Hand-over after visiting the switch builder. They need a six-port, single-row SFP+ cage with heat sinks for the front edge of a line card, 50,000 a year. It guides, latches, earths, shields and cools six hot-swapped modules, and brings two status lights a port to the front panel.

Fixed by their hardware (distances back from the mouth, heights from the board's face):
- Ports to SFF-8432: 14 ±0.1 by 8.95 ±0.15 mm, pitch 14.25 mm. Modules are 13.55 by 8.55 mm and end 47.5 mm in. Their latch post faces the board, 2.5 to 5.15 mm in and 0.65 mm high.
- Board: starts 8 mm back, SFF-8433 plated holes of 0.95 to 1.05 mm. Connectors and LEDs are already soldered; the card can't be heated again. Connectors lie 31 to 46.5 mm back, 6 mm high. LEDs are 52 mm back, 3 mm either side of each port's centre.
- Panel: 1 mm sheet, 4 mm back, opening 86.7 by 10.4 mm, lower edge 0.23 mm below the board's face. Light holes are 2.8 mm, 15.2 mm up.
- INF-8074i: cage roof at most 9.8 mm up.

Targets:
- Height 22 mm, mass 60 g at most.
- 1.5 W a module; sink at most 15 K above air moving front to rear at 1.5 m/s.
- Latch holds 90 N. A latched module is pushed outwards with 11.5 to 22 N, and once released can't latch again by itself.
- Insertion 40 N at most. Swapping from the front, no tools, rack running.
- Service -40 to +85 °C; plastics V0.
- Price about 12 dollars.

We are a connector-hardware firm: moulding, machining, stamping, wire forming, die casting, welding and assembly in house; platers, foundries, spring makers, extruders and fastener suppliers nearby.

The designer's answer:

**What the ports and panel leave me**

I measure x from the mouth. The pitch is 14.25 mm and a port is 14 mm wide, so 0.25 mm is left between ports. Six separate cages would put two walls in that space, 0.125 mm each. A die casting would need a 0.25 mm wall 48.8 mm deep, which won't fill. So neighbouring ports share one stamped wall of 0.25 mm strip: a folded shell for roof and sides, five dividers, a floor and a rear cover.

The height is just as tight. The port and two sheets make 8.95 + 0.5 = 9.45 mm. If divider tabs fold over the floor they add 0.25 mm, and I want 0.1 mm between them and the board (0.05 mm at the front tabs, which also cross a shield band). That makes 9.8 mm, all that the standard allows, with nothing left for tolerance. So I make the port 8.875 mm high, which puts the roof at 9.725 mm.

The card can't be heated again, which rules out soldering, and holes of about 1 mm leave no room for useful screws. I use press-fit pins with an eye 1.25 mm wide, so the holes squeeze it by 0.2 to 0.3 mm. There are 37 of them, along the walls, in two patterns, and across the rear. Shoulders 1.8 mm wide stop the cage at its height. Plain legs help to locate it.

The floor stops at x 30.3 and leaves the rear open for the connectors.

**Latching, and pushing the module out again**

The latch is a tongue in the floor, 6 mm wide, freed by slits that end at x 8.9. It rises 7 degrees into the port, which is 0.7 mm at its hole. The module bends it flat, then the post takes it 0.65 mm further. With 0.05 mm to spare, that is 1.4 mm of travel. The post drops into a triangular hole and bears on its straight front edge. Beside the hole, with its rounded corners, 2.3 mm of width remains, so 90 N gives 90 / (2.3 × 0.25) = 157 MPa.

Bending is the harder case. At a yield of about 620 MPa the root carries 620 × 6 × 0.25² / 6 = 39 N·mm, or 4.9 N at the tongue's crest, 7.9 mm away. A rigidly held tongue would then have moved only 0.9 mm there, and it needs 1.7. The floor sheet behind the slits must flex for the rest. I estimate 4 to 5 N and a first set of up to 0.05 mm. This calls for spring-hard phosphor bronze; nickel silver would set.

For the push outwards, the cheapest answer is a leaf bent from the rear edge of a wall across each port. At 2.2 mm wide it yields at 620 × 2.2 × 0.25² / 6 = 14 N·mm, which over its 7.7 mm lever is 1.8 N. The brief asks for 11.5. A coil spring doesn't fit either: behind a module pushed home there is 1.3 mm, and three turns of 0.5 mm wire are already 1.5 mm solid.

So I keep the leaf as the part that touches the module, for a stroke of about 2.6 mm, and put a bow of 0.22 mm stainless spring strip behind it. The bow is 7 mm wide at its crest and tapers to both feet, which evens out the stress. All six hang on one spine. I estimate 17 N on a latched module and 21 N when it is pushed home. The walls that carry leaves are phosphor bronze too, nickel plated.

**Cooling modules of unequal height**

The port's height may vary by ±0.075 mm. One sink plate across all six ports would rest on the highest modules and leave up to 0.15 mm of air over others. Across a contact face of about 228 mm², 1.5 W through that gap costs 1.5 × 0.00015 / (0.026 × 0.000228) = 38 K. Each port therefore gets its own sink, which rides on its module. A boss hangs 0.675 mm through a roof window, a 30-degree ramp lets the module lift it, and the nominal lift is 0.35 mm.

Copper would spread heat better, but a sink of this shape is about 1,070 mm³: 2.9 g in aluminium and 9.6 g in copper. Six in copper would bring the cage to about 87 g, so the sinks are aluminium. The price decides how they are made. Pins milled from solid take too long at 300,000 a year, so I extrude a bar with four fins, cross-cut it into 40 pins 1 mm square, skim and ramp the boss, and anodise it black. Pins and base offer about 1,630 mm² to the air. At an assumed 70 W/m²K that is 1.5 / (70 × 0.00163) = 13 K.

Each sink is held by a clip of 0.15 mm stainless spring strip. Four short leaves bear on the base, ahead of and behind the pins. I aim for about 5 N on a module. More would improve the dry contact, but it uses up the 40 N for insertion. A tab bent up from the roof stands 0.05 mm ahead of each base, because a lifted boss has its ramp in the window, and a leaving module would otherwise drag the sink forward.

**Shield fingers and light**

The panel opening leaves 0.445 mm over the roof, 0.58 under the floor and 0.475 at each side. Two bands of bowed fingers fill this, four fingers a port on roof and floor and one at each end of each band. The strip is 0.05 mm bronze. A roof finger squeezed by about 0.33 mm over 2.7 mm sees 1.5 × 110,000 × 0.05 × 0.33 / 2.7² = 373 MPa as a plain cantilever, and I estimate up to 600 once its tip lands on the roof. In 0.1 mm strip even the first figure would double, past yield. The floor band is cut away around the latches, and its fingers have level tips for the open tongue to pass.

The LEDs sit behind the cage and the walls have no room for light, so the pipes go over the roof between the sink pins. The pin rows are spaced to leave 2.4 mm for rods 2 mm wide. One moulding serves a port's two lights and clips to the sink clip. Acrylic doesn't meet V0, so it is clear polycarbonate.

**Making it and putting it together**

At these numbers all the sheet parts come from progressive dies. Spring-hard bronze bends on a 0.5 mm inside radius, twice its thickness. The dividers lie at 45 degrees in the strip, so that neither tabs nor leaf bend along the grain. The rear cover carries no leaf or latch, so it is nickel silver and needs no plating. The light pipe is moulded in a polished tool. We buy strip, extruded bar, resin, plating and anodising, and no finished components.

1. Stand the dividers in the shell and slide their hooks forward in the roof slots.
2. Snap the floor on over pins and tenons; laser-spot the tenons in roof and floor.
3. Lay the kick-out spring's spine in the dividers' notches, snap the rear cover on, and spot its lip to the roof.
4. Slide both finger bands on from the mouth and spot them.
5. Fold the divider tabs over floor band, floor and rear cover.
6. Lay in the sinks, hook each clip at the front, swing it down and snap it at the rear.
7. Slide each light pipe's pegs into its clip and press the front down.

**Check against the brief**

- Ports and pitch: met, 14 by 8.875 mm at 14.25 mm.
- Roof height: met, 9.725 mm. An 8.95 mm port would leave nothing for tolerance, which is the price of the folded tabs. At 8.875 mm, 0.075 mm is left both below the roof's limit and above the port's least height of 8.8 mm; a tolerance sum must still show that the parts hold it.
- Total height: met, 18.1 mm, and 18.8 with a sink at its full lift, of 22.
- Mass: met, 47 g of 60.
- Board holes and connector room: met as drawn. The eyes overfill the widest hole by 0.2 mm; the floor ends 0.7 mm ahead of the connectors, the leaves pass 0.27 mm above them and the bows stand 0.28 mm behind. Press-in and holding forces are to be tested.
- Panel: fingers overfill the opening on all sides; shielding to be tested. A roof finger at 600 MPa has no room for a tight opening: its crown must come down unless a sum at the panel's limits clears it. The open tongue clears the panel edge by only about 0.03 mm and can brush the floor fingers. Tolerances can use that up, so this stays open: the post's height fixes how far the tongue opens, so it must be reshaped to dip less at the panel, or the buyer must agree to a relief in the panel edge.
- Cooling: 13 K estimated against 15; to be tested, since the 70 W/m²K and the air blocked by clips and pipes are uncertain. The dry contact, also uncertain, heats the module and not the sink.
- Latch, 90 N: the sheet at the hole has ample margin. The whole path through tabs, catches and spots is to be tested, as is the tongue's first set.
- Push outwards: 17 N estimated, 21 pushed home; to be tested. The bow then works at about its elastic limit, and the bronze leaf will relax, which can cost its own 1.8 N. The bow's set has to be worked out for the thickest strip and longest module, and its shape eased if it yields.
- No relatching: I estimate that a released module moves only about 0.6 mm against 7 N of drag. That puts the post over the hole's front edge, but it is a short move; to be tested, and if it falls short the bow needs a longer stroke.
- Insertion: 21 N from the spring, about 7 of drag and at most 5 from the latch make 33 N, before friction in the spring; to be tested.
- Swapping from the front without tools, rack running: laid out for it, as nothing on the cage has to be opened, but not shown until the tongue's clearance and the relatching are settled.
- Lights: the pipes run from the LEDs through the panel holes; brightness to be tested.
- -40 to +85 °C: to be tested, above all for relaxation of the bronze springs. V0: not shown; we must choose a clear grade that is listed V0 down to the 0.6 mm of the peg heads.
- Price: not costed, which must be done against the 12 dollars before release. Shared walls, the extruded sinks, the unplated rear cover and one light moulding a port serve it.

design.py (build123d, millimetres) builds the pieces and their assembly, and ends with product, the parts list, where each made piece names the folder of its shop programs. Its other words: bodies: what moves as one, the first standing still; joins: how the copies of a body hold; joints: a tree, each at 0 in the pose drawn; flexible: thin and springy; stops: copies that meet at the end of a range; order: each copy with the way it comes from, and how far; show: about six seconds of the product at work; stands: false if it is held, hung or bolted down; mounted: what a wall, door or bench holds; set: formed after fitting; bends: pressed aside as the other moves; part_of: the larger machine; limbs: a latch, tab or flap that bends as part of its piece; yearly: how many are made in a year; spec: the ratings, loads, sizes and flows of such a product; turn: leaves its place by turning.

FILE: design.py
"""In every piece x runs from the mouth to the rear, and z from the roof's outer face toward the host board."""
from math import atan, cos, degrees, pi, radians, sin, tan

from build123d import *


# Ports: SFF-8432 / SFF-8433 cage, 14 x 8.95 x 48.8; made 0.075 lower, which leaves the roof its tolerance
PORTS, PORT_W, PORT_H, DEPTH, MODULE_H = 6, 14, 8.875, 48.8, 8.55
T, R = 0.25, 0.25  # cage strip and its inside bend radius
BRONZE_R = 0.5  # shell, dividers and floor carry springs, and their hard strip takes no tighter bend
PITCH = PORT_W + T
PORT_Y = [(i - (PORTS - 1) / 2) * PITCH for i in range(PORTS)]
WALL_Y = PORTS * PITCH / 2  # middle of a side wall
HALF = WALL_Y + T / 2
FLOOR_Z = T + PORT_H
HEIGHT = FLOOR_Z + T
SHELL_L = DEPTH - R
SLOT_W, PLAY, SLIP, PUNCH_R, TAB_SLIT = 0.35, 0.1, 0.05, 0.15, 0.2  # slots, play at their ends, play under a catch, least corner, cut round a tab

# Press-fit pins: on the SFF-8433 hole pattern, for plated holes of 0.95 to 1.05
DATUM_X = 41.8  # the connector's pegs
SEAT_Z = HEIGHT + T + PLAY  # the shoulders keep the folded tabs off the board; 9.8 is the most that INF-8074i allows
PIN_L, SHOULDER_W, NECK_W, TIP_W = 2.05, 1.8, 0.6, 0.35
EYE_Z, EYE_L, EYE_W, BEAM = SEAT_Z + 1, 1.8, 1.25, 0.3
LEG_X, LEG_W, LEG_Z = DATUM_X - 7.2, 0.6, SEAT_Z + 1.1
PIN_X = {"A": [DATUM_X + x for x in (-30, -20, -10, -2.5, 2.5)], "B": [DATUM_X + x for x in (-25, -15, -5, 5)]}
SIDES = {-1: "A", 1: "B"}
DIVIDERS = {"A": (-PITCH, 2 * PITCH), "B": (-2 * PITCH, 0, PITCH)}
DIVIDER_Y = sorted(DIVIDERS["A"] + DIVIDERS["B"])

# Dividers
HOLE_X, HOLE_Z, HOLE_D = (33.2, 43), 4, 1.6
TAB_W, TAB_REACH, TAB_SPREAD, TAB_SLOT_W = 0.7, 1.2, 0.9, 0.45
TAB_ROOT, TAB_SEAT = 0.4, 0.5  # depth of the reliefs beside a tab, and the edge that it folds over, from the wall's middle: room for BRONZE_R
FRONT_TAB_X, MID_TAB_X = 8.8, {"A": 24.7, "B": 22.2}
END_TAB_Z, END_TAB_W, END_TAB_REACH, END_SLOT_L = 5.9, 2, 1.5, 2.8
HOOK_X, HOOK_W, HOOK_H = (13, 27, 41), 1.2, 0.65  # hooks in the roof
TENON_X, TENON_W = 0.8, 1.5  # flush tenons in roof and floor at the mouth, under the EMI bands

# Kick-out leaves: one is bent from the rear edge of a wall across each port, and presses a bow of the kick-out spring as the module latches
KICK_Z, KICK_W, KICK_SLIT, KICK_BACK, KICK_KNEE_Y, KICK_KNEE_R = 2.35, 2.2, 0.3, 48.2, 1.5, 0.75
KICK_SLIT_X, KICK_X, KICK_LEAN = 44.2, 44.6, 6  # long slits and a lean at the root let the leaf spring back
KICK_SLOPE, KICK_CREST_Y, KICK_CREST_R = 28, 7.7, 1.3
KICK_HOOK, KICK_HEEL_Y, KICK_TOE, KICK_TOE_TURN = 15, 8.55, 0.85, 15  # a shallow hook leaves room for the bow behind it
KICK_PIVOT_X, KICK_PIVOT_Y, KICK_RANGE = 46.8, 0.5, 21  # the crest swings from 44.85 to 47.5, where a module ends when pushed home

# Kick-out spring: a bow on the rear wall behind each leaf, with y from the leaf's wall; 17 N on a latched module, for the 11.5 to 22 of INF-8074i
BOW_T, BOW_R, BOW_X, BOW_Y = 0.22, 0.9, 46.85, 6.5  # strip, bend radius, and the crest's corner
BOW_TOE_Y, BOW_FEET_Y, BOW_TOE_Z, BOW_TOE_W = 0.7, (1.1, 13.4), 3.7, 1.4  # the sliding toe passes beside the leaf's knee
BOW_TOP, BOW_W, BOW_FLAT, BOW_CORNER_R = 0.45, 7, 1.2, 0.4  # widest at the crest, for an even stress
STEM_Y, STEM_Z, STEM_W, STEM_R, SPINE_Z, SPINE_END = 13.6, 0.6, 0.4, 0.25, 7.9, 8.8  # each bow hangs on a stem, which twists as it flattens

# Floor, and its latch for the SFF-8432 post of 2.65 x 2.6 x 0.65
FLOOR_L, FLANGE_X, FLANGE_Z, STEP_X, STEP_Z = 30.3, 9.3, 6.625, 12.3, 7.625
CATCH_X, CATCH_Z, CATCH_W, CATCH_L, CATCH_RISE = (14.9, 24), 7.725, 1.3, 0.9, 22
LATCH_W, LATCH_SLIT, LATCH_ROOT, SLIT_END = 6, 0.6, 8.1, 8.9
LATCH_RISE, LATCH_R, CREST_X, LIP_X, LIP_SLOPE = 7, 1, 1, 0.3, 50  # it rises into the SFF-8432 module's latch cavity, which is 6.3 wide
LATCH_HOLE_X, LATCH_HOLE_W, LATCH_HOLE_L, LATCH_POST_H = 2.35, 3.9, 3.3, 0.65  # the post lies 2.5 to 5.15 from the mouth when pushed home
HOLE_RISE = (LATCH_ROOT - LATCH_HOLE_X) * tan(radians(LATCH_RISE))
LATCH_TRAVEL = HOLE_RISE + LATCH_POST_H + SLIP  # 1.4 at the hole: down to the floor, then over the post of a module that lies on it
LATCH_FLAT, LATCH_OPEN = (round(degrees(atan(h / (SLIT_END - LATCH_HOLE_X))), 1) for h in (HOLE_RISE, LATCH_TRAVEL))  # the tongue bends from the slits' ends

# Rear cover
COVER_X, FLAP_Z = 44.2, 0.5
FLAP_CATCH_X, FLAP_CATCH_Z, FLAP_CATCH_W, FLAP_CATCH_L = 46.3, 5.3, 2, 1
REAR_PIN_Y, NOTCH_W, NOTCH_H = -4.8, 6.6, 0.4
CLIP_CATCH_Z, CLIP_CATCH_W, CLIP_CATCH_L, CLIP_CATCH_RISE = 3.7, 2, 1.2, 16  # low enough for the clip to butt on its end

# EMI bands: their fingers stand relaxed until the SFF-8433 panel opening squeezes them
PANEL_W, PANEL_H, PANEL_Z = 86.7, 10.4, SEAT_Z + 0.23  # the opening, and its edge on the board's side
OVERFILL = 0.4  # to the corner of a finger's crown, which is rounded off to a squeeze of about 0.3
ROOF_GAP, FLOOR_GAP, SIDE_GAP = PANEL_H - PANEL_Z, PANEL_Z - HEIGHT, PANEL_W / 2 - HALF
BAND_T, BAND_L, SEAM = 0.05, 9.2, 0.1  # thin enough for the fingers to spring back
BAND_FREE = 3  # degrees that the side legs are bent further than they sit, to clasp the shell
FINGERS, FINGER_PITCH, SLIT, FINGER_ROOT_R, FINGER_TIP_R = 4, 3.35, 0.3, 0.4, 0.6
FINGER_X, RAMP_X, CROWN_X, FINGER_END, CROWN_R = 1, 1.45, 3.7, 5.7, 3
WINDOW_END, SIDE_WINDOW_END, SIDE_FINGER_Z = 6.5, 7.4, 2.5
LIP_NOTCH_L, LIP_NOTCH_W, NOTCH_R, FLOOR_SLIT_X = 3.9, 7.7, 0.4, 4.6  # the floor's fingers bridge the latch only at the top of their ramp, clear of its travel
FLOOR_CROWN_X, FLOOR_CROWN_R = 4.2, 1.2  # their tips are level, so that the open latch passes under them when the panel squeezes
TAIL_W, TAIL_END, LOOP_X, LOOP_W, LOOP_L = 1.9, 11.6, 9.1, 1.1, 5.1
STRAP_RISE = 35  # hard strip doesn't stretch to a bridge, so the loops over the tails are cut free at one end

# Heat sink
BASE_X, BASE_END, BASE_W, BASE_T, SINK_H = 10.5, 48.5, 13.6, 1.2, 8.4
FIN_Y, FIN_T, ROWS, ROW_X, ROW_PITCH, CUT_DEPTH = (-4.7, -1.3, 1.3, 4.7), 1, 10, 14.7, 3.25, 0.15
BOSS_END, BOSS_W, WINDOW_R = 43.1, 7.8, 0.3
WINDOW_PLAY = 0.15  # all round the extruded boss, so that its square corners clear the window's round ones
BOSS_X, BOSS_H, RAMP, LIP_RELIEF = 12.5, 0.925, 30, 0.3  # lead-in for the module, and room for the cover's lip
STOP_W, STOP_L = 1, 1.3  # upright tab in the roof, which keeps a leaving module from dragging the sink along
LIFT = BOSS_H - T  # up to the clip's rails: the boss is then flush with the roof
MODULE_LIFT = BOSS_H - T - (PORT_H - MODULE_H)

# Clip
CLIP_T, CLIP_Z, CLIP_W = 0.15, -2.6, 13.7
CLIP_R, RAIL_R, RAIL_SLOPE = 0.6, 0.9, 52  # the least radii that hard strip takes across and along the grain, so the rails are bent down and not hemmed
FOOT_X, FOOT_GAP, RAIL_X, RAIL_END, FRAME_W, RELIEF = 8.2, 5, 10.5, 47, 11.4, 0.3
HEEL_W, HEEL_Z, HEEL_END, HEEL_SLIT = 0.7, -1.5, -0.4, 0.2  # straight legs at the front corners
TOE_Y, TOE_W, ANCHOR_X, ANCHOR_W = 4, 1.5, 9.9, 0.8  # toes under anchors that are bent up from the roof
TOE_X, TOE_Z, CLIP_TILT = ANCHOR_X - ANCHOR_W / 2, -BAND_T - CLIP_T / 2, 14  # the clip swings home about this point; its toes lie flat when it is tilted
OPEN_X, OPEN_END, OPEN_W, OPEN_TAPER, BAR_L, LEAF_SLIT = 10.1, 48, 10.6, 2.8, 1.6, 0.35
LEAF_W, LEAF_ROOT, HUMP, LEAF_L, LEAF_TIP = 1.6, 0.35, 1.3, 3, 0.85  # root, hump and bearing point from the opening's end
HUMP_H, LEAF_DIP, LEAF_LIFT = 0.8, 0.25, 0.5  # to the corners of hump and bearing before they are rounded, and to the tip
LEAF_FREE = 13  # degrees that a hump is bent further than it sits: with the frame's give, 5 N on a module
APRON_Z, TONGUE_Z, FORK_Y, FORK_W, FORK_END, PRONG_R = 1.4, 7.2, 4.3, 2.8, 52.7, 0.3

# Light pipe
PIPE_Y, PIPE_Z, ROD_W, ROD_H = 3, -5.475, 2, 2.2
NOSE_X, NOSE_D, ROD_X = 2.7, 1.9, 7.8
INLET_X, INLET_END, INLET_W, INLET_Z, ELBOW_R, THROAT_R, DRAFT = 50.3, 53.8, 2.4, 7.7, 5, 1.5, 0.2
SIDE_DRAFT = 0.05  # about 1 degree on the rods' and inlets' sides
PEG_X, PEG_Z, PEG_D, HEAD_Y, HEAD_D, HEAD_T = 51.5, 4.7, 1.2, 4.7, 1.8, 0.6
TIE, TIE_H, MID_TIE_X, POST_W = 1.15, 1.8, 47, 3.9
BARB = 0.6  # the post and its catch under the clip
ROD_TOP, ROD_UNDER = PIPE_Z - ROD_H / 2, PIPE_Z + ROD_H / 2
POST_END, BARB_Z = ROD_X + TIE, CLIP_Z + CLIP_T + 2 * PLAY

LOW = (Align.CENTER, Align.MIN)


def strip(t, path):
    """Section of bent strip along its middle line; a corner (u, v, r) has the inside radius r."""
    points = [Vector(p[:2]) for p in path]
    ways = [(b - a).normalized() for a, b in zip(points, points[1:])]
    turns = list(zip([ways[0], *ways], [*ways, ways[-1]]))
    mitres = [Vector(0, 0, t / 2).cross(a + b) / (1 + a.dot(b)) for a, b in turns]
    left, right = ([p + side * m for p, m in zip(points, mitres)] for side in (1, -1))
    with BuildSketch() as section:
        Polygon(*right, *left[::-1], align=None)
        for i, (a, b) in enumerate(turns[1:-1], 1):
            inner, outer = (left, right) if a.cross(b).Z > 0 else (right, left)
            fillet(section.vertices().sort_by_distance(inner[i])[0], path[i][2])
            fillet(section.vertices().sort_by_distance(outer[i])[0], path[i][2] + t)
    return section.sketch


def span(u0, u1, v0, v1, mode=Mode.ADD):
    """A rectangle between two pairs of limits."""
    with Locations(((u0 + u1) / 2, (v0 + v1) / 2)):
        return Rectangle(abs(u1 - u0), abs(v1 - v0), mode=mode)


def outline(widths, mode=Mode.ADD):
    """A polygon that is symmetric about u = 0, from its (width, v) rows."""
    return Polygon(*[(w / 2, v) for w, v in widths], *[(-w / 2, v) for w, v in widths[::-1]], align=None, mode=mode)


def across(y):
    """The x-z plane at y."""
    return Plane.XZ.offset(-y)


def lens(length, width):
    with BuildSketch() as shape:
        with BuildLine():
            for side in (-1, 1):
                ThreePointArc((0, -length / 2), (side * width / 2, 0), (0, length / 2))
        make_face()
    return shape.sketch


def shoulder():
    """The standoff that seats on the board."""
    with BuildSketch() as shape:
        span(-SHOULDER_W / 2, SHOULDER_W / 2, FLOOR_Z - BRONZE_R, SEAT_Z)
        fillet(shape.vertices().group_by(Axis.Y)[-1], R)
    return shape.sketch


def pin():
    """Eye-of-needle pin on its shoulder."""
    with BuildSketch() as eye:
        add(lens(EYE_L - BEAM, EYE_W - 2 * BEAM))
        fillet(eye.vertices(), PUNCH_R)
    with BuildSketch() as shape:
        add(shoulder())
        span(-NECK_W / 2, NECK_W / 2, SEAT_Z, EYE_Z)
        span(-TIP_W / 2, TIP_W / 2, EYE_Z, SEAT_Z + PIN_L)
        fillet(shape.vertices().group_by(Axis.Y)[-1], T / 2)
        with Locations((0, EYE_Z)):
            add(lens(EYE_L, EYE_W))
            add(eye.sketch, mode=Mode.SUBTRACT)
    return shape.sketch


def leg():
    """Plain locating leg."""
    with BuildSketch() as shape:
        span(-LEG_W / 2, LEG_W / 2, FLOOR_Z - BRONZE_R, LEG_Z)
        fillet(shape.vertices().group_by(Axis.Y)[-1], R)
    return shape.sketch


def pin_row(pattern):
    """The pins and the leg along a side wall or divider."""
    with BuildSketch() as row:
        with Locations([(x, 0) for x in PIN_X[pattern]]):
            add(pin())
        with Locations((LEG_X, 0)):
            add(leg())
    return row.sketch


def catch(length, rise):
    """Middle line of a tab that is bent up by `rise` degrees from the face v = 0."""
    return [(-length / 2, -T / 2), (length * cos(radians(rise)) - length / 2, length * sin(radians(rise)) - T / 2)]


def strap(width, room):
    """Middle line of a tab that steps up, and leaves this much room over the face v = 0."""
    run = (T + room) / tan(radians(STRAP_RISE))
    return [(-width / 2 - run, -T / 2), (-width / 2, room + T / 2), (width / 2, room + T / 2)]


def with_tabs(sheet, width, line, places):
    """Tabs that are punched free on three sides, and bent to this line in the x-z plane of each place."""
    rise = Vector(1, 0).get_angle(Vector(line[1]) - Vector(line[0]))
    root = line[0][0] - (BRONZE_R + T / 2) * tan(radians(rise / 2)) - T / 2
    section = strip(T, [(root, -T / 2), *[(u, v, BRONZE_R) for u, v in line[:-1]], line[-1]])
    with BuildPart() as tabbed:
        add(sheet)
        with BuildSketch(*places):
            span(root, root + section.area / T + TAB_SLIT, -width / 2 - TAB_SLIT, width / 2 + TAB_SLIT)
        extrude(amount=-T, mode=Mode.SUBTRACT)
        with BuildSketch(*[Plane(p.origin, p.x_dir, -p.y_dir) for p in places]):
            add(section)
        extrude(amount=width / 2, both=True)
    return tabbed.part


def kick_out_slits():
    """Frees the root of a kick-out leaf in a wall's sketch."""
    span(KICK_SLIT_X + KICK_SLIT / 2, DEPTH, KICK_Z - KICK_W / 2, KICK_Z + KICK_W / 2, Mode.SUBTRACT)
    with Locations([(DEPTH, KICK_Z + s * (KICK_W + KICK_SLIT) / 2) for s in SIDES]):
        SlotOverall(2 * (DEPTH - KICK_SLIT_X), KICK_SLIT, mode=Mode.SUBTRACT)


def kick_out_leaf():
    """Leaf that runs forward across the port from a wall on y = 0, and hooks back to its foot."""
    lean = (KICK_BACK - KICK_X) * tan(radians(KICK_LEAN))
    crest = KICK_BACK - (KICK_CREST_Y - KICK_KNEE_Y) * tan(radians(KICK_SLOPE))
    heel = crest + (KICK_HEEL_Y - KICK_CREST_Y) * tan(radians(KICK_HOOK))
    toe = heel - KICK_TOE * tan(radians(KICK_TOE_TURN))
    with BuildPart() as leaf:
        with BuildSketch(Plane.XY.offset(KICK_Z)):
            add(strip(T, [(KICK_SLIT_X, 0), (KICK_X, 0, KICK_CREST_R), (KICK_BACK, lean, KICK_KNEE_R), (KICK_BACK, KICK_KNEE_Y, BRONZE_R),
                          (crest, KICK_CREST_Y, KICK_CREST_R), (heel, KICK_HEEL_Y, BRONZE_R), (toe, KICK_HEEL_Y + KICK_TOE)]))
        extrude(amount=KICK_W / 2, both=True)
    return leaf.part


def make_shell():
    """Roof and side walls."""
    knee = T + BRONZE_R + PLAY
    with BuildPart() as shell:
        with BuildSketch(Plane.YZ):
            add(strip(T, [(-WALL_Y, knee), (-WALL_Y, T / 2, BRONZE_R), (WALL_Y, T / 2, BRONZE_R), (WALL_Y, knee)]))
        extrude(amount=SHELL_L)
        for side, pattern in SIDES.items():
            with BuildSketch(across(side * WALL_Y)):
                span(0, SHELL_L, knee, FLOOR_Z)
                span(FLANGE_X - PLAY, FLOOR_L + PLAY, FLOOR_Z - BRONZE_R + PLAY, FLOOR_Z, Mode.SUBTRACT)  # room for the flange's bend
                add(pin_row(pattern))
                span(SHELL_L, DEPTH + T, END_TAB_Z - END_TAB_W / 2, END_TAB_Z + END_TAB_W / 2)
                if side < 0:
                    kick_out_slits()
            extrude(amount=T / 2, both=True)
        with Locations((0, -WALL_Y, 0)):
            add(kick_out_leaf())
        with BuildSketch():  # windows for the sinks, slots for the dividers' hooks and tenons
            with Locations([((BOSS_X + BOSS_END) / 2, y) for y in PORT_Y]):
                RectangleRounded(BOSS_END - BOSS_X + 2 * WINDOW_PLAY, BOSS_W + 2 * WINDOW_PLAY, WINDOW_R)
            with Locations([(x + HOOK_W + PLAY / 2, y) for x in HOOK_X for y in DIVIDER_Y]):
                Rectangle(2 * HOOK_W + PLAY, SLOT_W)
            with Locations([(TENON_X + (TENON_W + HOOK_W) / 2, y) for y in DIVIDER_Y]):
                Rectangle(TENON_W + HOOK_W + 2 * PLAY, SLOT_W)
        extrude(amount=T, mode=Mode.SUBTRACT)
    loop = strap(2 * TAIL_W, BAND_T + PLAY)
    loop.append((TAIL_W + T / tan(radians(STRAP_RISE)), BAND_T + PLAY - T / 2))
    tabs = [  # catches for floor and rear cover, loops for the bands, anchors for the clips, stops for the sinks
        (CATCH_W, catch(CATCH_L, CATCH_RISE), [Plane((x, s * HALF, CATCH_Z), (0, 0, -1), (0, s, 0)) for s in SIDES for x in CATCH_X]),
        (FLAP_CATCH_W, catch(FLAP_CATCH_L, CATCH_RISE), [Plane((FLAP_CATCH_X, s * HALF, FLAP_CATCH_Z), (-1, 0, 0), (0, s, 0)) for s in SIDES]),
        (LOOP_W, loop, [Plane((LOOP_X, s * HALF, HEIGHT / 2), (0, 0, 1), (0, s, 0)) for s in SIDES]),
        (ANCHOR_W, strap(TOE_W + 2 * PLAY, BAND_T + CLIP_T + SLIP), [Plane((ANCHOR_X, y + s * TOE_Y, 0), (0, s, 0), (0, 0, -1)) for s in SIDES for y in PORT_Y]),
        (STOP_W, catch(STOP_L, 90), [Plane((BASE_X - SLIP - STOP_W / 2, y + STOP_L / 2, 0), (0, 1, 0), (0, 0, -1)) for y in PORT_Y]),
    ]
    sheet = shell.part
    for tab in tabs:
        sheet = with_tabs(sheet, *tab)
    return sheet


def tab_path(start, level, reach, folded):
    """Middle line (along, aside) of a tab that is folded over a sheet, or stands straight as stamped."""
    if folded:
        return [(start, 0), (level + T / 2, 0, BRONZE_R), (level + T / 2, reach)]
    return [(start, 0), (level + T / 2 + abs(reach) - (2 - pi / 2) * (BRONZE_R + T / 2), 0)]


def floor_tabs(pattern):
    """A divider's tabs through the floor: place, the face that each lies on, and the side that it folds to."""
    middle = MID_TAB_X[pattern]
    return [(FRONT_TAB_X, HEIGHT + BAND_T, -1), (middle - TAB_SPREAD, HEIGHT, -1), (middle + TAB_SPREAD, HEIGHT, 1)]

def make_divider(pattern, folded=True):
    """Wall between two ports: it hooks into the roof, and its tabs fold over EMI band, floor and rear cover."""
    tabs = floor_tabs(pattern)
    with BuildPart() as divider:
        with BuildSketch(Plane.XZ):
            span(0, DEPTH, T, FLOOR_Z)
            span(TENON_X, TENON_X + TENON_W, 0, HEIGHT)
            add(pin_row(pattern))
            kick_out_slits()
            for x in HOOK_X:
                span(x, x + HOOK_W, -HOOK_H, T)
                span(x - HOOK_W, x + HOOK_W, -HOOK_H, -SLIP)
            with Locations([(x, HOLE_Z) for x in HOLE_X]):
                Circle(HOLE_D / 2, mode=Mode.SUBTRACT)
            with Locations([(x, FLOOR_Z) for x, _, _ in tabs]):  # reliefs
                RectangleRounded(TAB_W + 2 * T, 2 * TAB_ROOT, PUNCH_R, mode=Mode.SUBTRACT)
            with Locations((DEPTH, END_TAB_Z)):
                RectangleRounded(2 * TAB_ROOT, END_TAB_W + 2 * T, PUNCH_R, mode=Mode.SUBTRACT)
            span(DEPTH - BOW_T, DEPTH, SPINE_Z - SLIP, SPINE_END + SLIP, Mode.SUBTRACT)  # seat of the kick-out spring
        extrude(amount=T / 2, both=True)
        add(kick_out_leaf())
        for x, level, side in tabs:
            with BuildSketch(Plane((x, 0, 0), (0, 0, 1), (-1, 0, 0))):
                add(strip(T, tab_path(FLOOR_Z - TAB_ROOT, level, side * TAB_REACH, folded)))
            extrude(amount=TAB_W / 2, both=True)
        with BuildSketch(Plane.XY.offset(END_TAB_Z)):
            add(strip(T, tab_path(DEPTH - TAB_ROOT, DEPTH + T, END_TAB_REACH, folded)))
        extrude(amount=END_TAB_W / 2, both=True)
    return divider.part

def latch():
    """Tongue that rises into the port, with a rolled lip and the hole for the module's post."""
    mid = FLOOR_Z + T / 2
    crest = mid - (LATCH_ROOT - CREST_X) * tan(radians(LATCH_RISE))
    lip = crest + (CREST_X - LIP_X) * tan(radians(LIP_SLOPE))
    with BuildPart() as tongue:
        with BuildSketch(Plane.XZ):
            add(strip(T, [(SLIT_END, mid), (LATCH_ROOT, mid, LATCH_R), (CREST_X, crest, LATCH_R), (LIP_X, lip)]))
        extrude(amount=LATCH_W / 2, both=True)
        with BuildSketch(Plane((CREST_X, 0, crest)).rotated((0, -LATCH_RISE, 0))) as hole:
            edge = LATCH_HOLE_X - CREST_X
            Polygon((edge, -LATCH_HOLE_W / 2), (edge + LATCH_HOLE_L, 0), (edge, LATCH_HOLE_W / 2), align=None)
            fillet(hole.vertices(), PUNCH_R)
        extrude(amount=T, both=True, mode=Mode.SUBTRACT)
    return tongue.part


def make_floor():
    """Floor with the latches; its flanges snap over the side walls."""
    mid, flange = FLOOR_Z + T / 2, HALF + T / 2
    with BuildPart() as floor:
        with BuildSketch(Plane.YZ.offset(FLANGE_X)):
            add(strip(T, [(-flange, FLANGE_Z), (-flange, mid, BRONZE_R), (flange, mid, BRONZE_R), (flange, FLANGE_Z)]))
        extrude(amount=FLOOR_L - FLANGE_X)
        with BuildSketch(Plane.XZ):  # the flanges' steps and windows
            span(FLANGE_X, STEP_X, FLANGE_Z, STEP_Z)
            with Locations([(x, CATCH_Z) for x in CATCH_X]):
                Rectangle(CATCH_W + 3 * PLAY, CATCH_L)
        extrude(amount=HALF + T, both=True, mode=Mode.SUBTRACT)
        with BuildSketch(Plane.XY.offset(FLOOR_Z)):
            span(0, FLANGE_X - 2 * T, -WALL_Y, WALL_Y)
            span(0, FLANGE_X, BRONZE_R - HALF, HALF - BRONZE_R)
            with Locations([(0, y) for y in PORT_Y]):
                Rectangle(2 * SLIT_END, LATCH_W, mode=Mode.SUBTRACT)
            with Locations([(0, y + s * (LATCH_W + LATCH_SLIT) / 2) for s in SIDES for y in PORT_Y]):
                SlotOverall(2 * SLIT_END, LATCH_SLIT, mode=Mode.SUBTRACT)
        extrude(amount=T)
        with Locations([(0, y, 0) for y in PORT_Y]):
            add(latch())
        with BuildSketch(Plane.XY.offset(HEIGHT)):  # slots for pins, tenons and tabs
            for side, pattern in SIDES.items():
                with Locations([(x, side * HALF) for x in PIN_X[pattern] if x < FLOOR_L]):
                    Rectangle(SHOULDER_W + 4 * PLAY, 2 * BRONZE_R + PLAY)
            for pattern, places in DIVIDERS.items():
                slots = [(x, SHOULDER_W + 2 * PLAY, SLOT_W) for x in PIN_X[pattern] if x < FLOOR_L]
                slots += [(TENON_X + TENON_W / 2, TENON_W + 2 * PLAY, SLOT_W)]
                slots += [(FRONT_TAB_X, TAB_W + 2 * PLAY, TAB_SLOT_W), (MID_TAB_X[pattern], 2 * TAB_SPREAD + TAB_W + 2 * PLAY, TAB_SLOT_W)]
                for x, length, width in slots:
                    with Locations([(x, y) for y in places]):
                        Rectangle(length, width)
                with Locations([(x, y + side * TAB_SEAT / 2) for x, _, side in floor_tabs(pattern) for y in places]):
                    Rectangle(TAB_W + 2 * PLAY, TAB_SEAT)
        extrude(amount=-T - BRONZE_R - PLAY / 2, mode=Mode.SUBTRACT)
    return floor.part


def make_rear_cover():
    """Rear wall with its pins; its flaps snap over the side walls."""
    back, flap = DEPTH + T / 2, HALF + T / 2
    with BuildPart() as cover:
        with BuildSketch(Plane.XY.offset(FLAP_Z)):
            add(strip(T, [(COVER_X, -flap), (back, -flap, R), (back, flap, R), (COVER_X, flap)]))
        extrude(amount=FLOOR_Z - FLAP_Z)
        with BuildSketch(Plane.XZ):  # lip over the roof
            add(strip(T, [(COVER_X, -T / 2), (back, -T / 2, R), (back, FLAP_Z)]))
        extrude(amount=HALF - R, both=True)
        with BuildSketch(Plane.XZ):  # flap windows, and corner windows for the side walls' tabs
            with Locations((FLAP_CATCH_X + PLAY, FLAP_CATCH_Z)):
                Rectangle(FLAP_CATCH_L + 2 * PLAY, FLAP_CATCH_W + 3 * PLAY)
        extrude(amount=HALF + T, both=True, mode=Mode.SUBTRACT)
        with Locations([(DEPTH, s * HALF, END_TAB_Z) for s in SIDES]):
            Box(T + SLOT_W, T + SLOT_W, END_TAB_W + 2 * PLAY, mode=Mode.SUBTRACT)
        with BuildSketch(Plane.YZ.offset(DEPTH)):
            with Locations([(y, FLOOR_Z) for y in PORT_Y]):
                Rectangle(NOTCH_W, 2 * NOTCH_H)
            with Locations([(y, END_TAB_Z) for y in DIVIDER_Y]):
                Rectangle(TAB_SLOT_W, END_SLOT_L)
                Rectangle(TAB_SEAT, END_TAB_W + 2 * PLAY, align=(Align.MIN, Align.CENTER))
        extrude(amount=T, mode=Mode.SUBTRACT)
        with BuildSketch(Plane.YZ.offset(DEPTH)):
            with Locations([(y, 0) for y in PORT_Y]):
                add([shoulder(), leg()])
            with Locations([(y + REAR_PIN_Y, 0) for y in PORT_Y]):
                add(pin())
        extrude(amount=T)
    return with_tabs(cover.part, CLIP_CATCH_W, catch(CLIP_CATCH_L, CLIP_CATCH_RISE), [Plane((DEPTH + T, y, CLIP_CATCH_Z), (0, 0, 1), (1, 0, 0)) for y in PORT_Y])


def make_kick_out_spring():
    """Comb of six bows; the rear cover holds its spine in the dividers' notches."""
    back, stem_end, lower = DEPTH - BOW_T / 2, STEM_Y + STEM_W, BOW_TOP + BOW_W
    with BuildPart() as bow:
        with BuildSketch():
            add(strip(BOW_T, [(back, BOW_TOE_Y), (back, BOW_FEET_Y[0], BOW_R), (BOW_X, BOW_Y, BOW_R), (back, BOW_FEET_Y[1], BOW_R), (back, stem_end)]))
        extrude(amount=SPINE_Z)
        with BuildSketch(Plane.YZ) as front:
            Polygon((BOW_TOE_Y, BOW_TOE_Z), (BOW_Y - BOW_FLAT / 2, BOW_TOP), (stem_end, BOW_TOP), (stem_end, SPINE_END), (STEM_Y, SPINE_END), (STEM_Y, STEM_Z),
                    (BOW_Y + BOW_FLAT / 2, lower), (BOW_Y - BOW_FLAT / 2, lower), (BOW_TOE_Y, BOW_TOE_Z + BOW_TOE_W), align=None)
            fillet(front.vertices().filter_by_position(Axis.Y, 0, SPINE_Z), BOW_CORNER_R)
        extrude(amount=DEPTH, mode=Mode.INTERSECT)
    with BuildPart() as comb:
        with BuildSketch(Plane.YZ.offset(DEPTH)):
            span(R - HALF, WALL_Y - PITCH + stem_end, SPINE_Z, SPINE_END)
        extrude(amount=-BOW_T)
        with Locations([(0, y - PITCH / 2, 0) for y in PORT_Y]):
            add(bow.part)
        fillet(comb.edges().filter_by(Axis.X).filter_by_position(Axis.Z, SPINE_Z, SPINE_Z), STEM_R)
    return comb.part


def fingers(gap, slits=(), level=False):
    """Bowed fingers side by side, for this gap to the panel; `slits` are the places where they part."""
    count, mid, crown = len(slits) + 1, -BAND_T / 2, gap + OVERFILL
    crown_x, crown_r, tip = (FLOOR_CROWN_X, FLOOR_CROWN_R, crown) if level else (CROWN_X, CROWN_R, crown / 2)
    with BuildPart() as bow:
        with BuildSketch(Plane.XZ):
            add(strip(BAND_T, [(FINGER_X, mid), (RAMP_X, mid, FINGER_ROOT_R), (crown_x, mid - crown, crown_r), (FINGER_END, mid - tip)]))
        extrude(amount=(count * FINGER_PITCH - SLIT) / 2, both=True)
        for i, x in enumerate(slits, 1):
            with Locations((x, (i - count / 2) * FINGER_PITCH, 0)):
                Box(FINGER_END, SLIT, 2 * crown + T, align=(Align.MIN, Align.CENTER, Align.CENTER), mode=Mode.SUBTRACT)
        fillet([e for e in bow.edges() if abs(e.center().X - FINGER_END) < BAND_T and e.length < 2 * BAND_T], FINGER_TIP_R)
    return bow.part


def make_band(under_latches):
    """Half of the spring band round the mouth, with its web on z = 0."""
    side, edge = HALF + BAND_T / 2, (HEIGHT - SEAM) / 2
    corner = R if under_latches else R + T
    bow = fingers(FLOOR_GAP, [FLOOR_SLIT_X] * (FINGERS - 1), level=True) if under_latches else fingers(ROOF_GAP, [FINGER_X] * (FINGERS - 1))
    with BuildPart() as band:
        with BuildSketch(Plane.YZ):
            add(strip(BAND_T, [(-side, edge), (-side, -BAND_T / 2, corner), (side, -BAND_T / 2, corner), (side, edge)]))
        extrude(amount=BAND_L)
        with BuildSketch(Plane.XZ):  # end windows, and room for the side walls' loops
            span(FINGER_X, SIDE_WINDOW_END, SIDE_FINGER_Z - (FINGER_PITCH + SLIT) / 2, SIDE_FINGER_Z + (FINGER_PITCH + SLIT) / 2)
            span(LOOP_X - LOOP_W / 2 - PLAY, BAND_L, (HEIGHT - LOOP_L) / 2 - PLAY, edge - TAIL_W)
        extrude(amount=HALF + BAND_T, both=True, mode=Mode.SUBTRACT)
        for s in SIDES:
            with BuildSketch(across(s * side)) as tail:
                span(BAND_L, TAIL_END, edge - TAIL_W, edge)
                fillet(tail.vertices().group_by(Axis.X)[-1], TAIL_W / 2 - PLAY)
            extrude(amount=BAND_T / 2, both=True)
            with Locations(Location((0, s * HALF, SIDE_FINGER_Z), (s * 90, 0, 0))):
                add(fingers(SIDE_GAP))
        with Locations([((FINGER_X + WINDOW_END) / 2, y, 0) for y in PORT_Y]):
            Box(WINDOW_END - FINGER_X, FINGERS * FINGER_PITCH + SLIT, 2 * BAND_T, mode=Mode.SUBTRACT)
        with Locations([(0, y, 0) for y in PORT_Y]):
            add(bow)
        if under_latches:
            slit_w = TAB_SEAT + TAB_SLOT_W / 2
            with BuildSketch():  # room for the latches, ahead of the bridge and back to their roots; slits for the dividers' tabs
                with Locations([(0, y) for y in PORT_Y]):
                    RectangleRounded(2 * LIP_NOTCH_L, LIP_NOTCH_W, NOTCH_R)
                with Locations([(SLIT_END - 2 * PLAY, y) for y in PORT_Y]):
                    RectangleRounded(SLIT_END - WINDOW_END + PUNCH_R, LATCH_W + LATCH_SLIT, PUNCH_R, align=(Align.MAX, Align.CENTER))
                with Locations([(BAND_L, y + TAB_SEAT - slit_w / 2) for y in DIVIDER_Y]):
                    SlotOverall(2 * (BAND_L - FRONT_TAB_X) + TAB_W + slit_w, slit_w)
            extrude(amount=-FLOOR_GAP - OVERFILL - T, mode=Mode.SUBTRACT)
    return band.part


def sink_profile(boss_h=BOSS_H):
    """The extrusion: base, four fins and the boss."""
    with BuildSketch() as profile:
        span(-BASE_W / 2, BASE_W / 2, -BASE_T, 0)
        span(-BOSS_W / 2, BOSS_W / 2, 0, boss_h)
        with Locations([(y, -SINK_H) for y in FIN_Y]):
            Rectangle(FIN_T, SINK_H - BASE_T, align=LOW)
    return profile.sketch


def make_heat_sink():
    """Riding sink: the fins are cross-cut into pins, and the boss is cut back and ramped."""
    first, last = ROW_X - FIN_T / 2, ROW_X + (ROWS - 1) * ROW_PITCH + FIN_T / 2
    with BuildPart() as sink:
        with BuildSketch(Plane.YZ.offset(BASE_X)):
            add(sink_profile())
        extrude(amount=BASE_END - BASE_X)
        with BuildSketch(Plane.XZ):
            with Locations([(ROW_X + (i + 0.5) * ROW_PITCH, -SINK_H) for i in range(ROWS - 1)]):
                Rectangle(ROW_PITCH - FIN_T, SINK_H - BASE_T + CUT_DEPTH, align=LOW)
            span(BASE_X, first, -SINK_H, -BASE_T)
            span(last, BASE_END, -SINK_H, -BASE_T)
            ramp_end = BOSS_X + (BOSS_H - T) / tan(radians(RAMP))
            Polygon((BASE_X, 0), (BOSS_X, 0), (BOSS_X, T), (ramp_end, BOSS_H), (BASE_X, BOSS_H), align=None)
            span(BOSS_END, BASE_END, 0, BOSS_H)
            span(COVER_X - LIP_RELIEF, BASE_END, -LIP_RELIEF, 0)
        extrude(amount=BASE_W / 2, both=True, mode=Mode.SUBTRACT)
    return sink.part


def make_clip():
    """Frame with four leaves on the sink; toes hook under the roof's anchors, the tongue snaps on the rear cover."""
    top, toe_l, dip = CLIP_Z + CLIP_T / 2, ANCHOR_W - PLAY, tan(radians(CLIP_TILT))
    foot, back = FOOT_X + CLIP_T / 2, DEPTH + T + CLIP_T / 2
    fork, tongue_w = FORK_Y + CLIP_T / 2, 2 * (FORK_Y - RAIL_R)
    slope = radians(RAIL_SLOPE)
    knee, hem = FRAME_W / 2 + (RAIL_R + CLIP_T / 2) * tan(slope / 2), -BASE_T - LIFT - CLIP_T / 2 * cos(slope)
    catch_root = CLIP_CATCH_Z - CLIP_CATCH_L / 2
    with BuildPart() as clip:
        with BuildSketch(Plane.XZ):
            add(strip(CLIP_T, [(TOE_X + toe_l, TOE_Z + toe_l * dip), (foot, TOE_Z - (TOE_X - foot) * dip, CLIP_R), (foot, top, CLIP_R), (back, top, CLIP_R), (back, TONGUE_Z)]))
        extrude(amount=CLIP_W / 2, both=True)
        with BuildSketch(Plane.XY.offset(CLIP_Z)) as opening:  # room for pins and rails, with round reliefs at leaves and rails
            mouth = 2 * (PIPE_Y + LEAF_SLIT) + LEAF_W
            add(outline([(mouth, OPEN_X), (OPEN_W, OPEN_X + OPEN_TAPER), (OPEN_W, OPEN_END - OPEN_TAPER), (mouth, OPEN_END)], Mode.PRIVATE), rotation=-90)
            with Locations([(x, 0) for x in (OPEN_X, OPEN_END)]):
                Rectangle(2 * BAR_L, 4 * PIPE_Y - mouth, mode=Mode.SUBTRACT)
            fillet(opening.vertices().filter_by_position(Axis.X, OPEN_X + PLAY, OPEN_END - PLAY), PUNCH_R)
            for s in SIDES:
                with Locations([(x, s * PIPE_Y + side * (LEAF_W + LEAF_SLIT) / 2) for x in (OPEN_X, OPEN_END) for side in SIDES]):
                    Circle(LEAF_SLIT / 2)
                span(RAIL_X - RELIEF, RAIL_END + RELIEF, s * FRAME_W / 2, s * CLIP_W)
                with Locations([(x, s * FRAME_W / 2) for x in (RAIL_X - RELIEF / 2, RAIL_END + RELIEF / 2)]):
                    Circle(RELIEF / 2)
        extrude(amount=CLIP_T, mode=Mode.SUBTRACT)
        with BuildSketch():  # gap between the feet
            span(FOOT_X, POST_END + PLAY, -FOOT_GAP / 2, FOOT_GAP / 2)
        extrude(amount=CLIP_Z, mode=Mode.SUBTRACT)
        with Locations([(FOOT_X, s * CLIP_W / 2, 0) for s in SIDES]):
            Box(2 * (BASE_X - FOOT_X), 2 * (HEEL_W + HEEL_SLIT), -2 * HEEL_Z, mode=Mode.SUBTRACT)
        with Locations([(foot, s * (CLIP_W - HEEL_W) / 2, (HEEL_Z + HEEL_END) / 2) for s in SIDES]):
            Box(CLIP_T, HEEL_W, HEEL_END - HEEL_Z)
        with BuildSketch():  # toes
            span(TOE_X - PLAY, BASE_X, -CLIP_W / 2, CLIP_W / 2)
            span(FOOT_X, BASE_X, -FOOT_GAP / 2, FOOT_GAP / 2)
            with Locations([(ANCHOR_X, s * TOE_Y) for s in SIDES]):
                Rectangle(2 * ANCHOR_W, TOE_W, mode=Mode.SUBTRACT)
        extrude(amount=CLIP_R, both=True, mode=Mode.SUBTRACT)
        with BuildSketch(Plane.YZ.offset(DEPTH + T)):  # the tongue, with its window and notch
            for s in SIDES:
                span(s * tongue_w / 2, s * CLIP_W / 2, APRON_Z, TONGUE_Z)
            with Locations((0, catch_root - PLAY)):
                Rectangle(CLIP_CATCH_W + 2 * PLAY, PLAY + CLIP_CATCH_L + SLIP, align=LOW)
            span(-tongue_w / 4, tongue_w / 4, PEG_Z + FORK_W / 2, TONGUE_Z)
        extrude(amount=CLIP_T, mode=Mode.SUBTRACT)
        for s in SIDES:
            with BuildSketch(Plane.YZ.offset(RAIL_X)):
                add(strip(CLIP_T, [(s * OPEN_W / 2, top), (s * knee, top, RAIL_R), (s * (knee + (hem - top) / tan(slope)), hem)]))
            extrude(amount=RAIL_END - RAIL_X)
            with BuildSketch(Plane.XY.offset(PEG_Z)):
                add(strip(CLIP_T, [(back, s * tongue_w / 3), (back, s * fork, RAIL_R), (FORK_END, s * fork)]))
            extrude(amount=FORK_W / 2, both=True)
            for end, way in ((OPEN_X, 1), (OPEN_END, -1)):
                with BuildSketch(across(s * PIPE_Y)):
                    add(strip(CLIP_T, [(end, top), (end + way * LEAF_ROOT, top, CLIP_R), (end + way * HUMP, top - HUMP_H, CLIP_R),
                                       (end + way * LEAF_L, LEAF_DIP - BASE_T, CLIP_R), (end + way * (LEAF_L + LEAF_TIP), -BASE_T - LEAF_LIFT)]))
                extrude(amount=LEAF_W / 2, both=True)
        with BuildSketch(Plane.XZ):  # the forks' slots, open to the rear
            with Locations((FORK_END, PEG_Z)):
                SlotOverall(2 * (FORK_END - PEG_X) + PEG_D, PEG_D + PLAY)
        extrude(amount=CLIP_W / 2, both=True, mode=Mode.SUBTRACT)
        fillet(clip.edges().filter_by(Axis.Y).group_by(Axis.X)[-1], PRONG_R)
    return clip.part


def pipe_throat():
    """The inner line of rod, elbow and leg."""
    return FilletPolyline((ROD_X, ROD_UNDER), (INLET_X - DRAFT, ROD_UNDER), (INLET_X, INLET_Z), radius=THROAT_R)

def post_front():
    """The post's outline seen from the mouth."""
    return outline([(POST_W, ROD_UNDER), (POST_W - DRAFT, -BAND_T)])

def make_light_pipe():
    """Two tied pipes: headed pegs slide into the clip's forks, and the post then snaps under its front bar."""
    rod_side = [(ROD_W - 2 * SIDE_DRAFT, ROD_TOP), (ROD_W, ROD_UNDER)]
    with BuildPart() as rod:
        with BuildSketch(Plane.XZ):
            with BuildLine():
                pipe_throat()
                FilletPolyline((ROD_X, ROD_TOP), (INLET_END - DRAFT, ROD_TOP), (INLET_END, PEG_Z), radius=ELBOW_R)
                Polyline((INLET_END, PEG_Z), (INLET_END - SIDE_DRAFT, INLET_Z), (INLET_X, INLET_Z))
                Line((ROD_X, ROD_TOP), (ROD_X, ROD_UNDER))
            make_face()
        extrude(amount=INLET_W / 2, both=True)
        with BuildSketch(Plane.YZ):  # the leg is widest at the pegs, which gives its draft
            outline([*rod_side, (INLET_W, PEG_Z), (INLET_W - 2 * SIDE_DRAFT, INLET_Z)])
        extrude(amount=INLET_END, mode=Mode.INTERSECT)
        with BuildSketch(Plane.YZ.offset(NOSE_X)):  # the nose blends from square to round
            with BuildLine():
                for start in range(45, 360, 90):
                    CenterArc((0, PIPE_Z), NOSE_D / 2, start, 90)
            make_face()
        with BuildSketch(Plane.YZ.offset(ROD_X)):
            outline(rod_side)
        loft(ruled=True)
    with BuildPart() as post:
        with BuildSketch(Plane.XZ):
            Polygon((ROD_X, ROD_UNDER), (POST_END, ROD_UNDER), (POST_END, BARB_Z), (POST_END + BARB, BARB_Z), (POST_END + BARB, BARB_Z + DRAFT),
                    (POST_END, BARB_Z + 2.5 * BARB), (POST_END - PLAY / 2, -BAND_T), (ROD_X + PLAY, -BAND_T), align=None)
        extrude(amount=POST_W / 2, both=True)
        with BuildSketch(Plane.YZ):
            post_front()
        extrude(amount=BASE_X, mode=Mode.INTERSECT)
    with BuildPart() as pipe:
        with Locations([(0, s * PIPE_Y, 0) for s in SIDES]):
            add(rod.part)
        add(post.part)
        with BuildSketch(Plane.XZ):
            span(ROD_X, POST_END, ROD_UNDER - TIE_H, ROD_UNDER)
            span(MID_TIE_X, MID_TIE_X + TIE, ROD_UNDER - TIE, ROD_UNDER)
        extrude(amount=PIPE_Y, both=True)
        with BuildSketch(Plane.XZ):
            span(INLET_END - DRAFT, INLET_END + TIE, PEG_Z, PEG_Z + TIE_H)
        extrude(amount=PIPE_Y + INLET_W / 2 - 2 * SIDE_DRAFT, both=True)
        for s in SIDES:
            with Locations(Plane((PEG_X, s * PIPE_Y, PEG_Z), (1, 0, 0), (0, s, 0))):
                Cylinder(PEG_D / 2, HEAD_Y - PIPE_Y, align=(Align.CENTER, *LOW))
                with Locations((0, 0, HEAD_Y - PIPE_Y)):
                    Cylinder(HEAD_D / 2, HEAD_T, align=(Align.CENTER, *LOW))
    return pipe.part


if __name__ == "__main__":
    divider_a, divider_b = make_divider("A"), make_divider("B")
    heat_sink, clip, light_pipe = make_heat_sink(), make_clip(), make_light_pipe()
    assembly = Compound(children=[
        Location((0, 0, SINK_H)) * make_shell(),  # Shell-1
        *[Location((0, y, SINK_H)) * divider_a for y in DIVIDERS["A"]],  # Divider A
        *[Location((0, y, SINK_H)) * divider_b for y in DIVIDERS["B"]],  # Divider B
        Location((0, 0, SINK_H)) * make_floor(),  # Latch floor-1
        Location((0, 0, SINK_H)) * make_rear_cover(),  # Rear cover-1
        Location((0, 0, SINK_H)) * make_kick_out_spring(),  # Kick-out spring-1
        Location((0, 0, SINK_H)) * make_band(False),  # Roof EMI spring-1
        Location((0, 0, SINK_H + HEIGHT), (180, 0, 0)) * make_band(True),  # Floor EMI spring-1
        *[Location((0, y, SINK_H)) * heat_sink for y in PORT_Y],  # Heat sink
        *[Location((0, y, SINK_H)) * clip for y in PORT_Y],  # Spring clip
        *[Location((0, y, SINK_H)) * light_pipe for y in PORT_Y],  # Light pipe
    ])

N = range(1, PORTS + 1)
WALLS = {f"Divider {pattern}-{i}": y for pattern, places in DIVIDERS.items() for i, y in enumerate(places, 1)}
LEAF_WALLS = [("Shell-1", -WALL_Y, -WALL_Y), *[(wall, WALLS[wall], 0) for wall in sorted(WALLS, key=WALLS.get)]]  # with its y in the cage and in the piece
BRONZE = {"material": "phosphor bronze", "finish": "nickel"}  # latches and kick-out leaves would set in nickel silver


def each(joint, value):
    return {f"{joint} {n}": value for n in N}


product = {
    "name": "1x6 SFP+ cage with heat sinks and light pipes",
    "yearly": 50000,
    "part_of": "network switch",
    "pieces": {
        "Shell": {"folder": "shell", **BRONZE},
        "Divider A": {"folder": "divider_a", **BRONZE, "set": True},
        "Divider B": {"folder": "divider_b", **BRONZE, "set": True},
        "Latch floor": {"folder": "latch_floor", **BRONZE},
        "Rear cover": {"folder": "rear_cover", "material": "nickel silver", "finish": "nickel silver"},
        "Kick-out spring": {"folder": "kick_out_spring", "material": "stainless spring steel 301", "finish": "stainless steel", "flexible": True},
        "Roof EMI spring": {"folder": "roof_emi_spring", **BRONZE, "flexible": True},
        "Floor EMI spring": {"folder": "floor_emi_spring", **BRONZE, "flexible": True},
        "Heat sink": {"folder": "heat_sink", "material": "aluminium 6063-T6", "finish": "black anodised"},
        "Spring clip": {"folder": "spring_clip", "material": "stainless spring steel 301", "finish": "stainless steel", "flexible": True},
        "Light pipe": {"folder": "light_pipe", "material": "PC V0", "finish": "clear"},
    },
    "bodies": {"cage": ["Shell-1"], **{f"sink {n}": [f"Heat sink-{n}"] for n in N}},
    "joins": [
        ["Latch floor-1", "Shell-1", "snap"],
        ["Rear cover-1", "Shell-1", "snap"],
        *[[divider, other, "stake"] for divider in WALLS for other in ("Latch floor-1", "Rear cover-1")],  # the tabs are folded over
        *[[divider, other, "weld"] for divider in WALLS for other in ("Shell-1", "Latch floor-1")],  # a laser spot on each tenon
        ["Rear cover-1", "Shell-1", "weld"],  # laser spots through the lip, beside each divider, take the kick-out force
        ["Roof EMI spring-1", "Shell-1", "weld"],  # laser spots at both ends of each rib between the ports, and on the side legs
        ["Floor EMI spring-1", "Latch floor-1", "weld"],  # on the ribs, and ahead of each outer finger; none over the latches
        ["Floor EMI spring-1", "Shell-1", "weld"],
        *[[f"Spring clip-{n}", "Rear cover-1", "snap"] for n in N],
        *[[f"Light pipe-{n}", f"Spring clip-{n}", "snap"] for n in N],
    ],
    "joints": [{"name": f"lift {n}", "type": "slide", "on": "cage", "moves": f"sink {n}", "at": [ROW_X, y, SINK_H], "axis": [0, 0, -1], "range": [0, LIFT]}
               for n, y in zip(N, PORT_Y)],
    "stops": [{"joint": f"lift {n}", "at": at, "between": [f"Heat sink-{n}", other]} for n in N for at, other in ((0, "Shell-1"), (LIFT, f"Spring clip-{n}"))],
    "bends": [*[[f"Spring clip-{n}", f"Heat sink-{n}"] for n in N], *[["Kick-out spring-1", f"kick-out {n}"] for n in N]],
    "limbs": [
        *[{"name": f"latch {n}", "of": "Latch floor-1", "at": [SLIT_END, y, SINK_H + FLOOR_Z + T / 2], "axis": [0, 1, 0], "range": [0, LATCH_OPEN],
           "box": [[-1, y - LATCH_W / 2 - PLAY, FLOOR_Z - 2], [SLIT_END, y + LATCH_W / 2 + PLAY, HEIGHT + 1]]} for n, y in zip(N, PORT_Y)],
        *[{"name": f"kick-out {n}", "of": wall, "at": [KICK_PIVOT_X, y + KICK_PIVOT_Y, SINK_H + KICK_Z], "axis": [0, 0, -1], "range": [0, KICK_RANGE],
           "box": [[KICK_SLIT_X + KICK_SLIT / 2, own_y - T, KICK_Z - KICK_W / 2 - PLAY], [DEPTH, own_y + PORT_W, KICK_Z + KICK_W / 2 + PLAY]]}
          for n, (wall, y, own_y) in zip(N, LEAF_WALLS)],
    ],
    "order": [
        {"put": ["Shell-1"]},
        {"put": list(WALLS), "path": [[HOOK_W + PLAY / 2, 0, 0], [0, 0, 15]]},
        {"put": ["Latch floor-1"], "from": [0, 0, 1], "travel": 8},
        {"put": ["Kick-out spring-1"], "from": [1, 0, 0], "travel": 8},
        {"put": ["Rear cover-1"], "from": [1, 0, 0], "travel": 8},
        {"put": ["Roof EMI spring-1"], "from": [-1, 0, 0], "travel": 14},
        {"put": ["Floor EMI spring-1"], "from": [-1, 0, 0], "travel": 14},
        {"put": [f"Heat sink-{n}" for n in N], "from": [0, 0, -1], "travel": 5},
        {"put": [f"Spring clip-{n}" for n in N], "turn": {"at": [TOE_X, 0, SINK_H + TOE_Z], "axis": [0, 1, 0], "angle": CLIP_TILT}, "path": [[-1.2, 0, 0], [0, 0, -12]]},
        {"put": [f"Light pipe-{n}" for n in N], "turn": {"at": [PEG_X, 0, SINK_H + PEG_Z], "axis": [0, 1, 0], "angle": -4}, "path": [[3, 0, 0], [0, 0, -20]]},
    ],
    "show": [
        {"move": {**each("latch", LATCH_FLAT), **each("lift", MODULE_LIFT)}, "seconds": 1},
        {"move": {**each("latch", LATCH_OPEN), **each("kick-out", KICK_RANGE)}, "seconds": 1},
        {"move": each("latch", 0), "seconds": 0.4},
        {"light": True, "seconds": 1.2},
        {"move": each("latch", LATCH_OPEN), "light": False, "seconds": 0.7},
        {"move": {**each("latch", LATCH_FLAT), **each("kick-out", 0)}, "seconds": 0.7},
        {"move": {**each("latch", 0), **each("lift", 0)}, "seconds": 1},
    ],
    "stands": False,
    "mounted": ["Shell-1", "Rear cover-1", *WALLS],  # pressed into the host board
    "spec": {
        "size": [55, 87.4, 20.2],
        "grams": 47,
        "mates": [["Shell-1", "SFP cage"]],  # modules are swapped along -x; the cage itself stays in its board
        "air": {"in": [-1, 0, 0], "watts": 9, "rise": 15, "m_s": 1.5},
        "loads": [{"on": "Latch floor-1", "newtons": 90, "way": [-1, 0, 0], "at": [LATCH_HOLE_X, PORT_Y[0], SINK_H + FLOOR_Z - 0.3]}],
    },
}
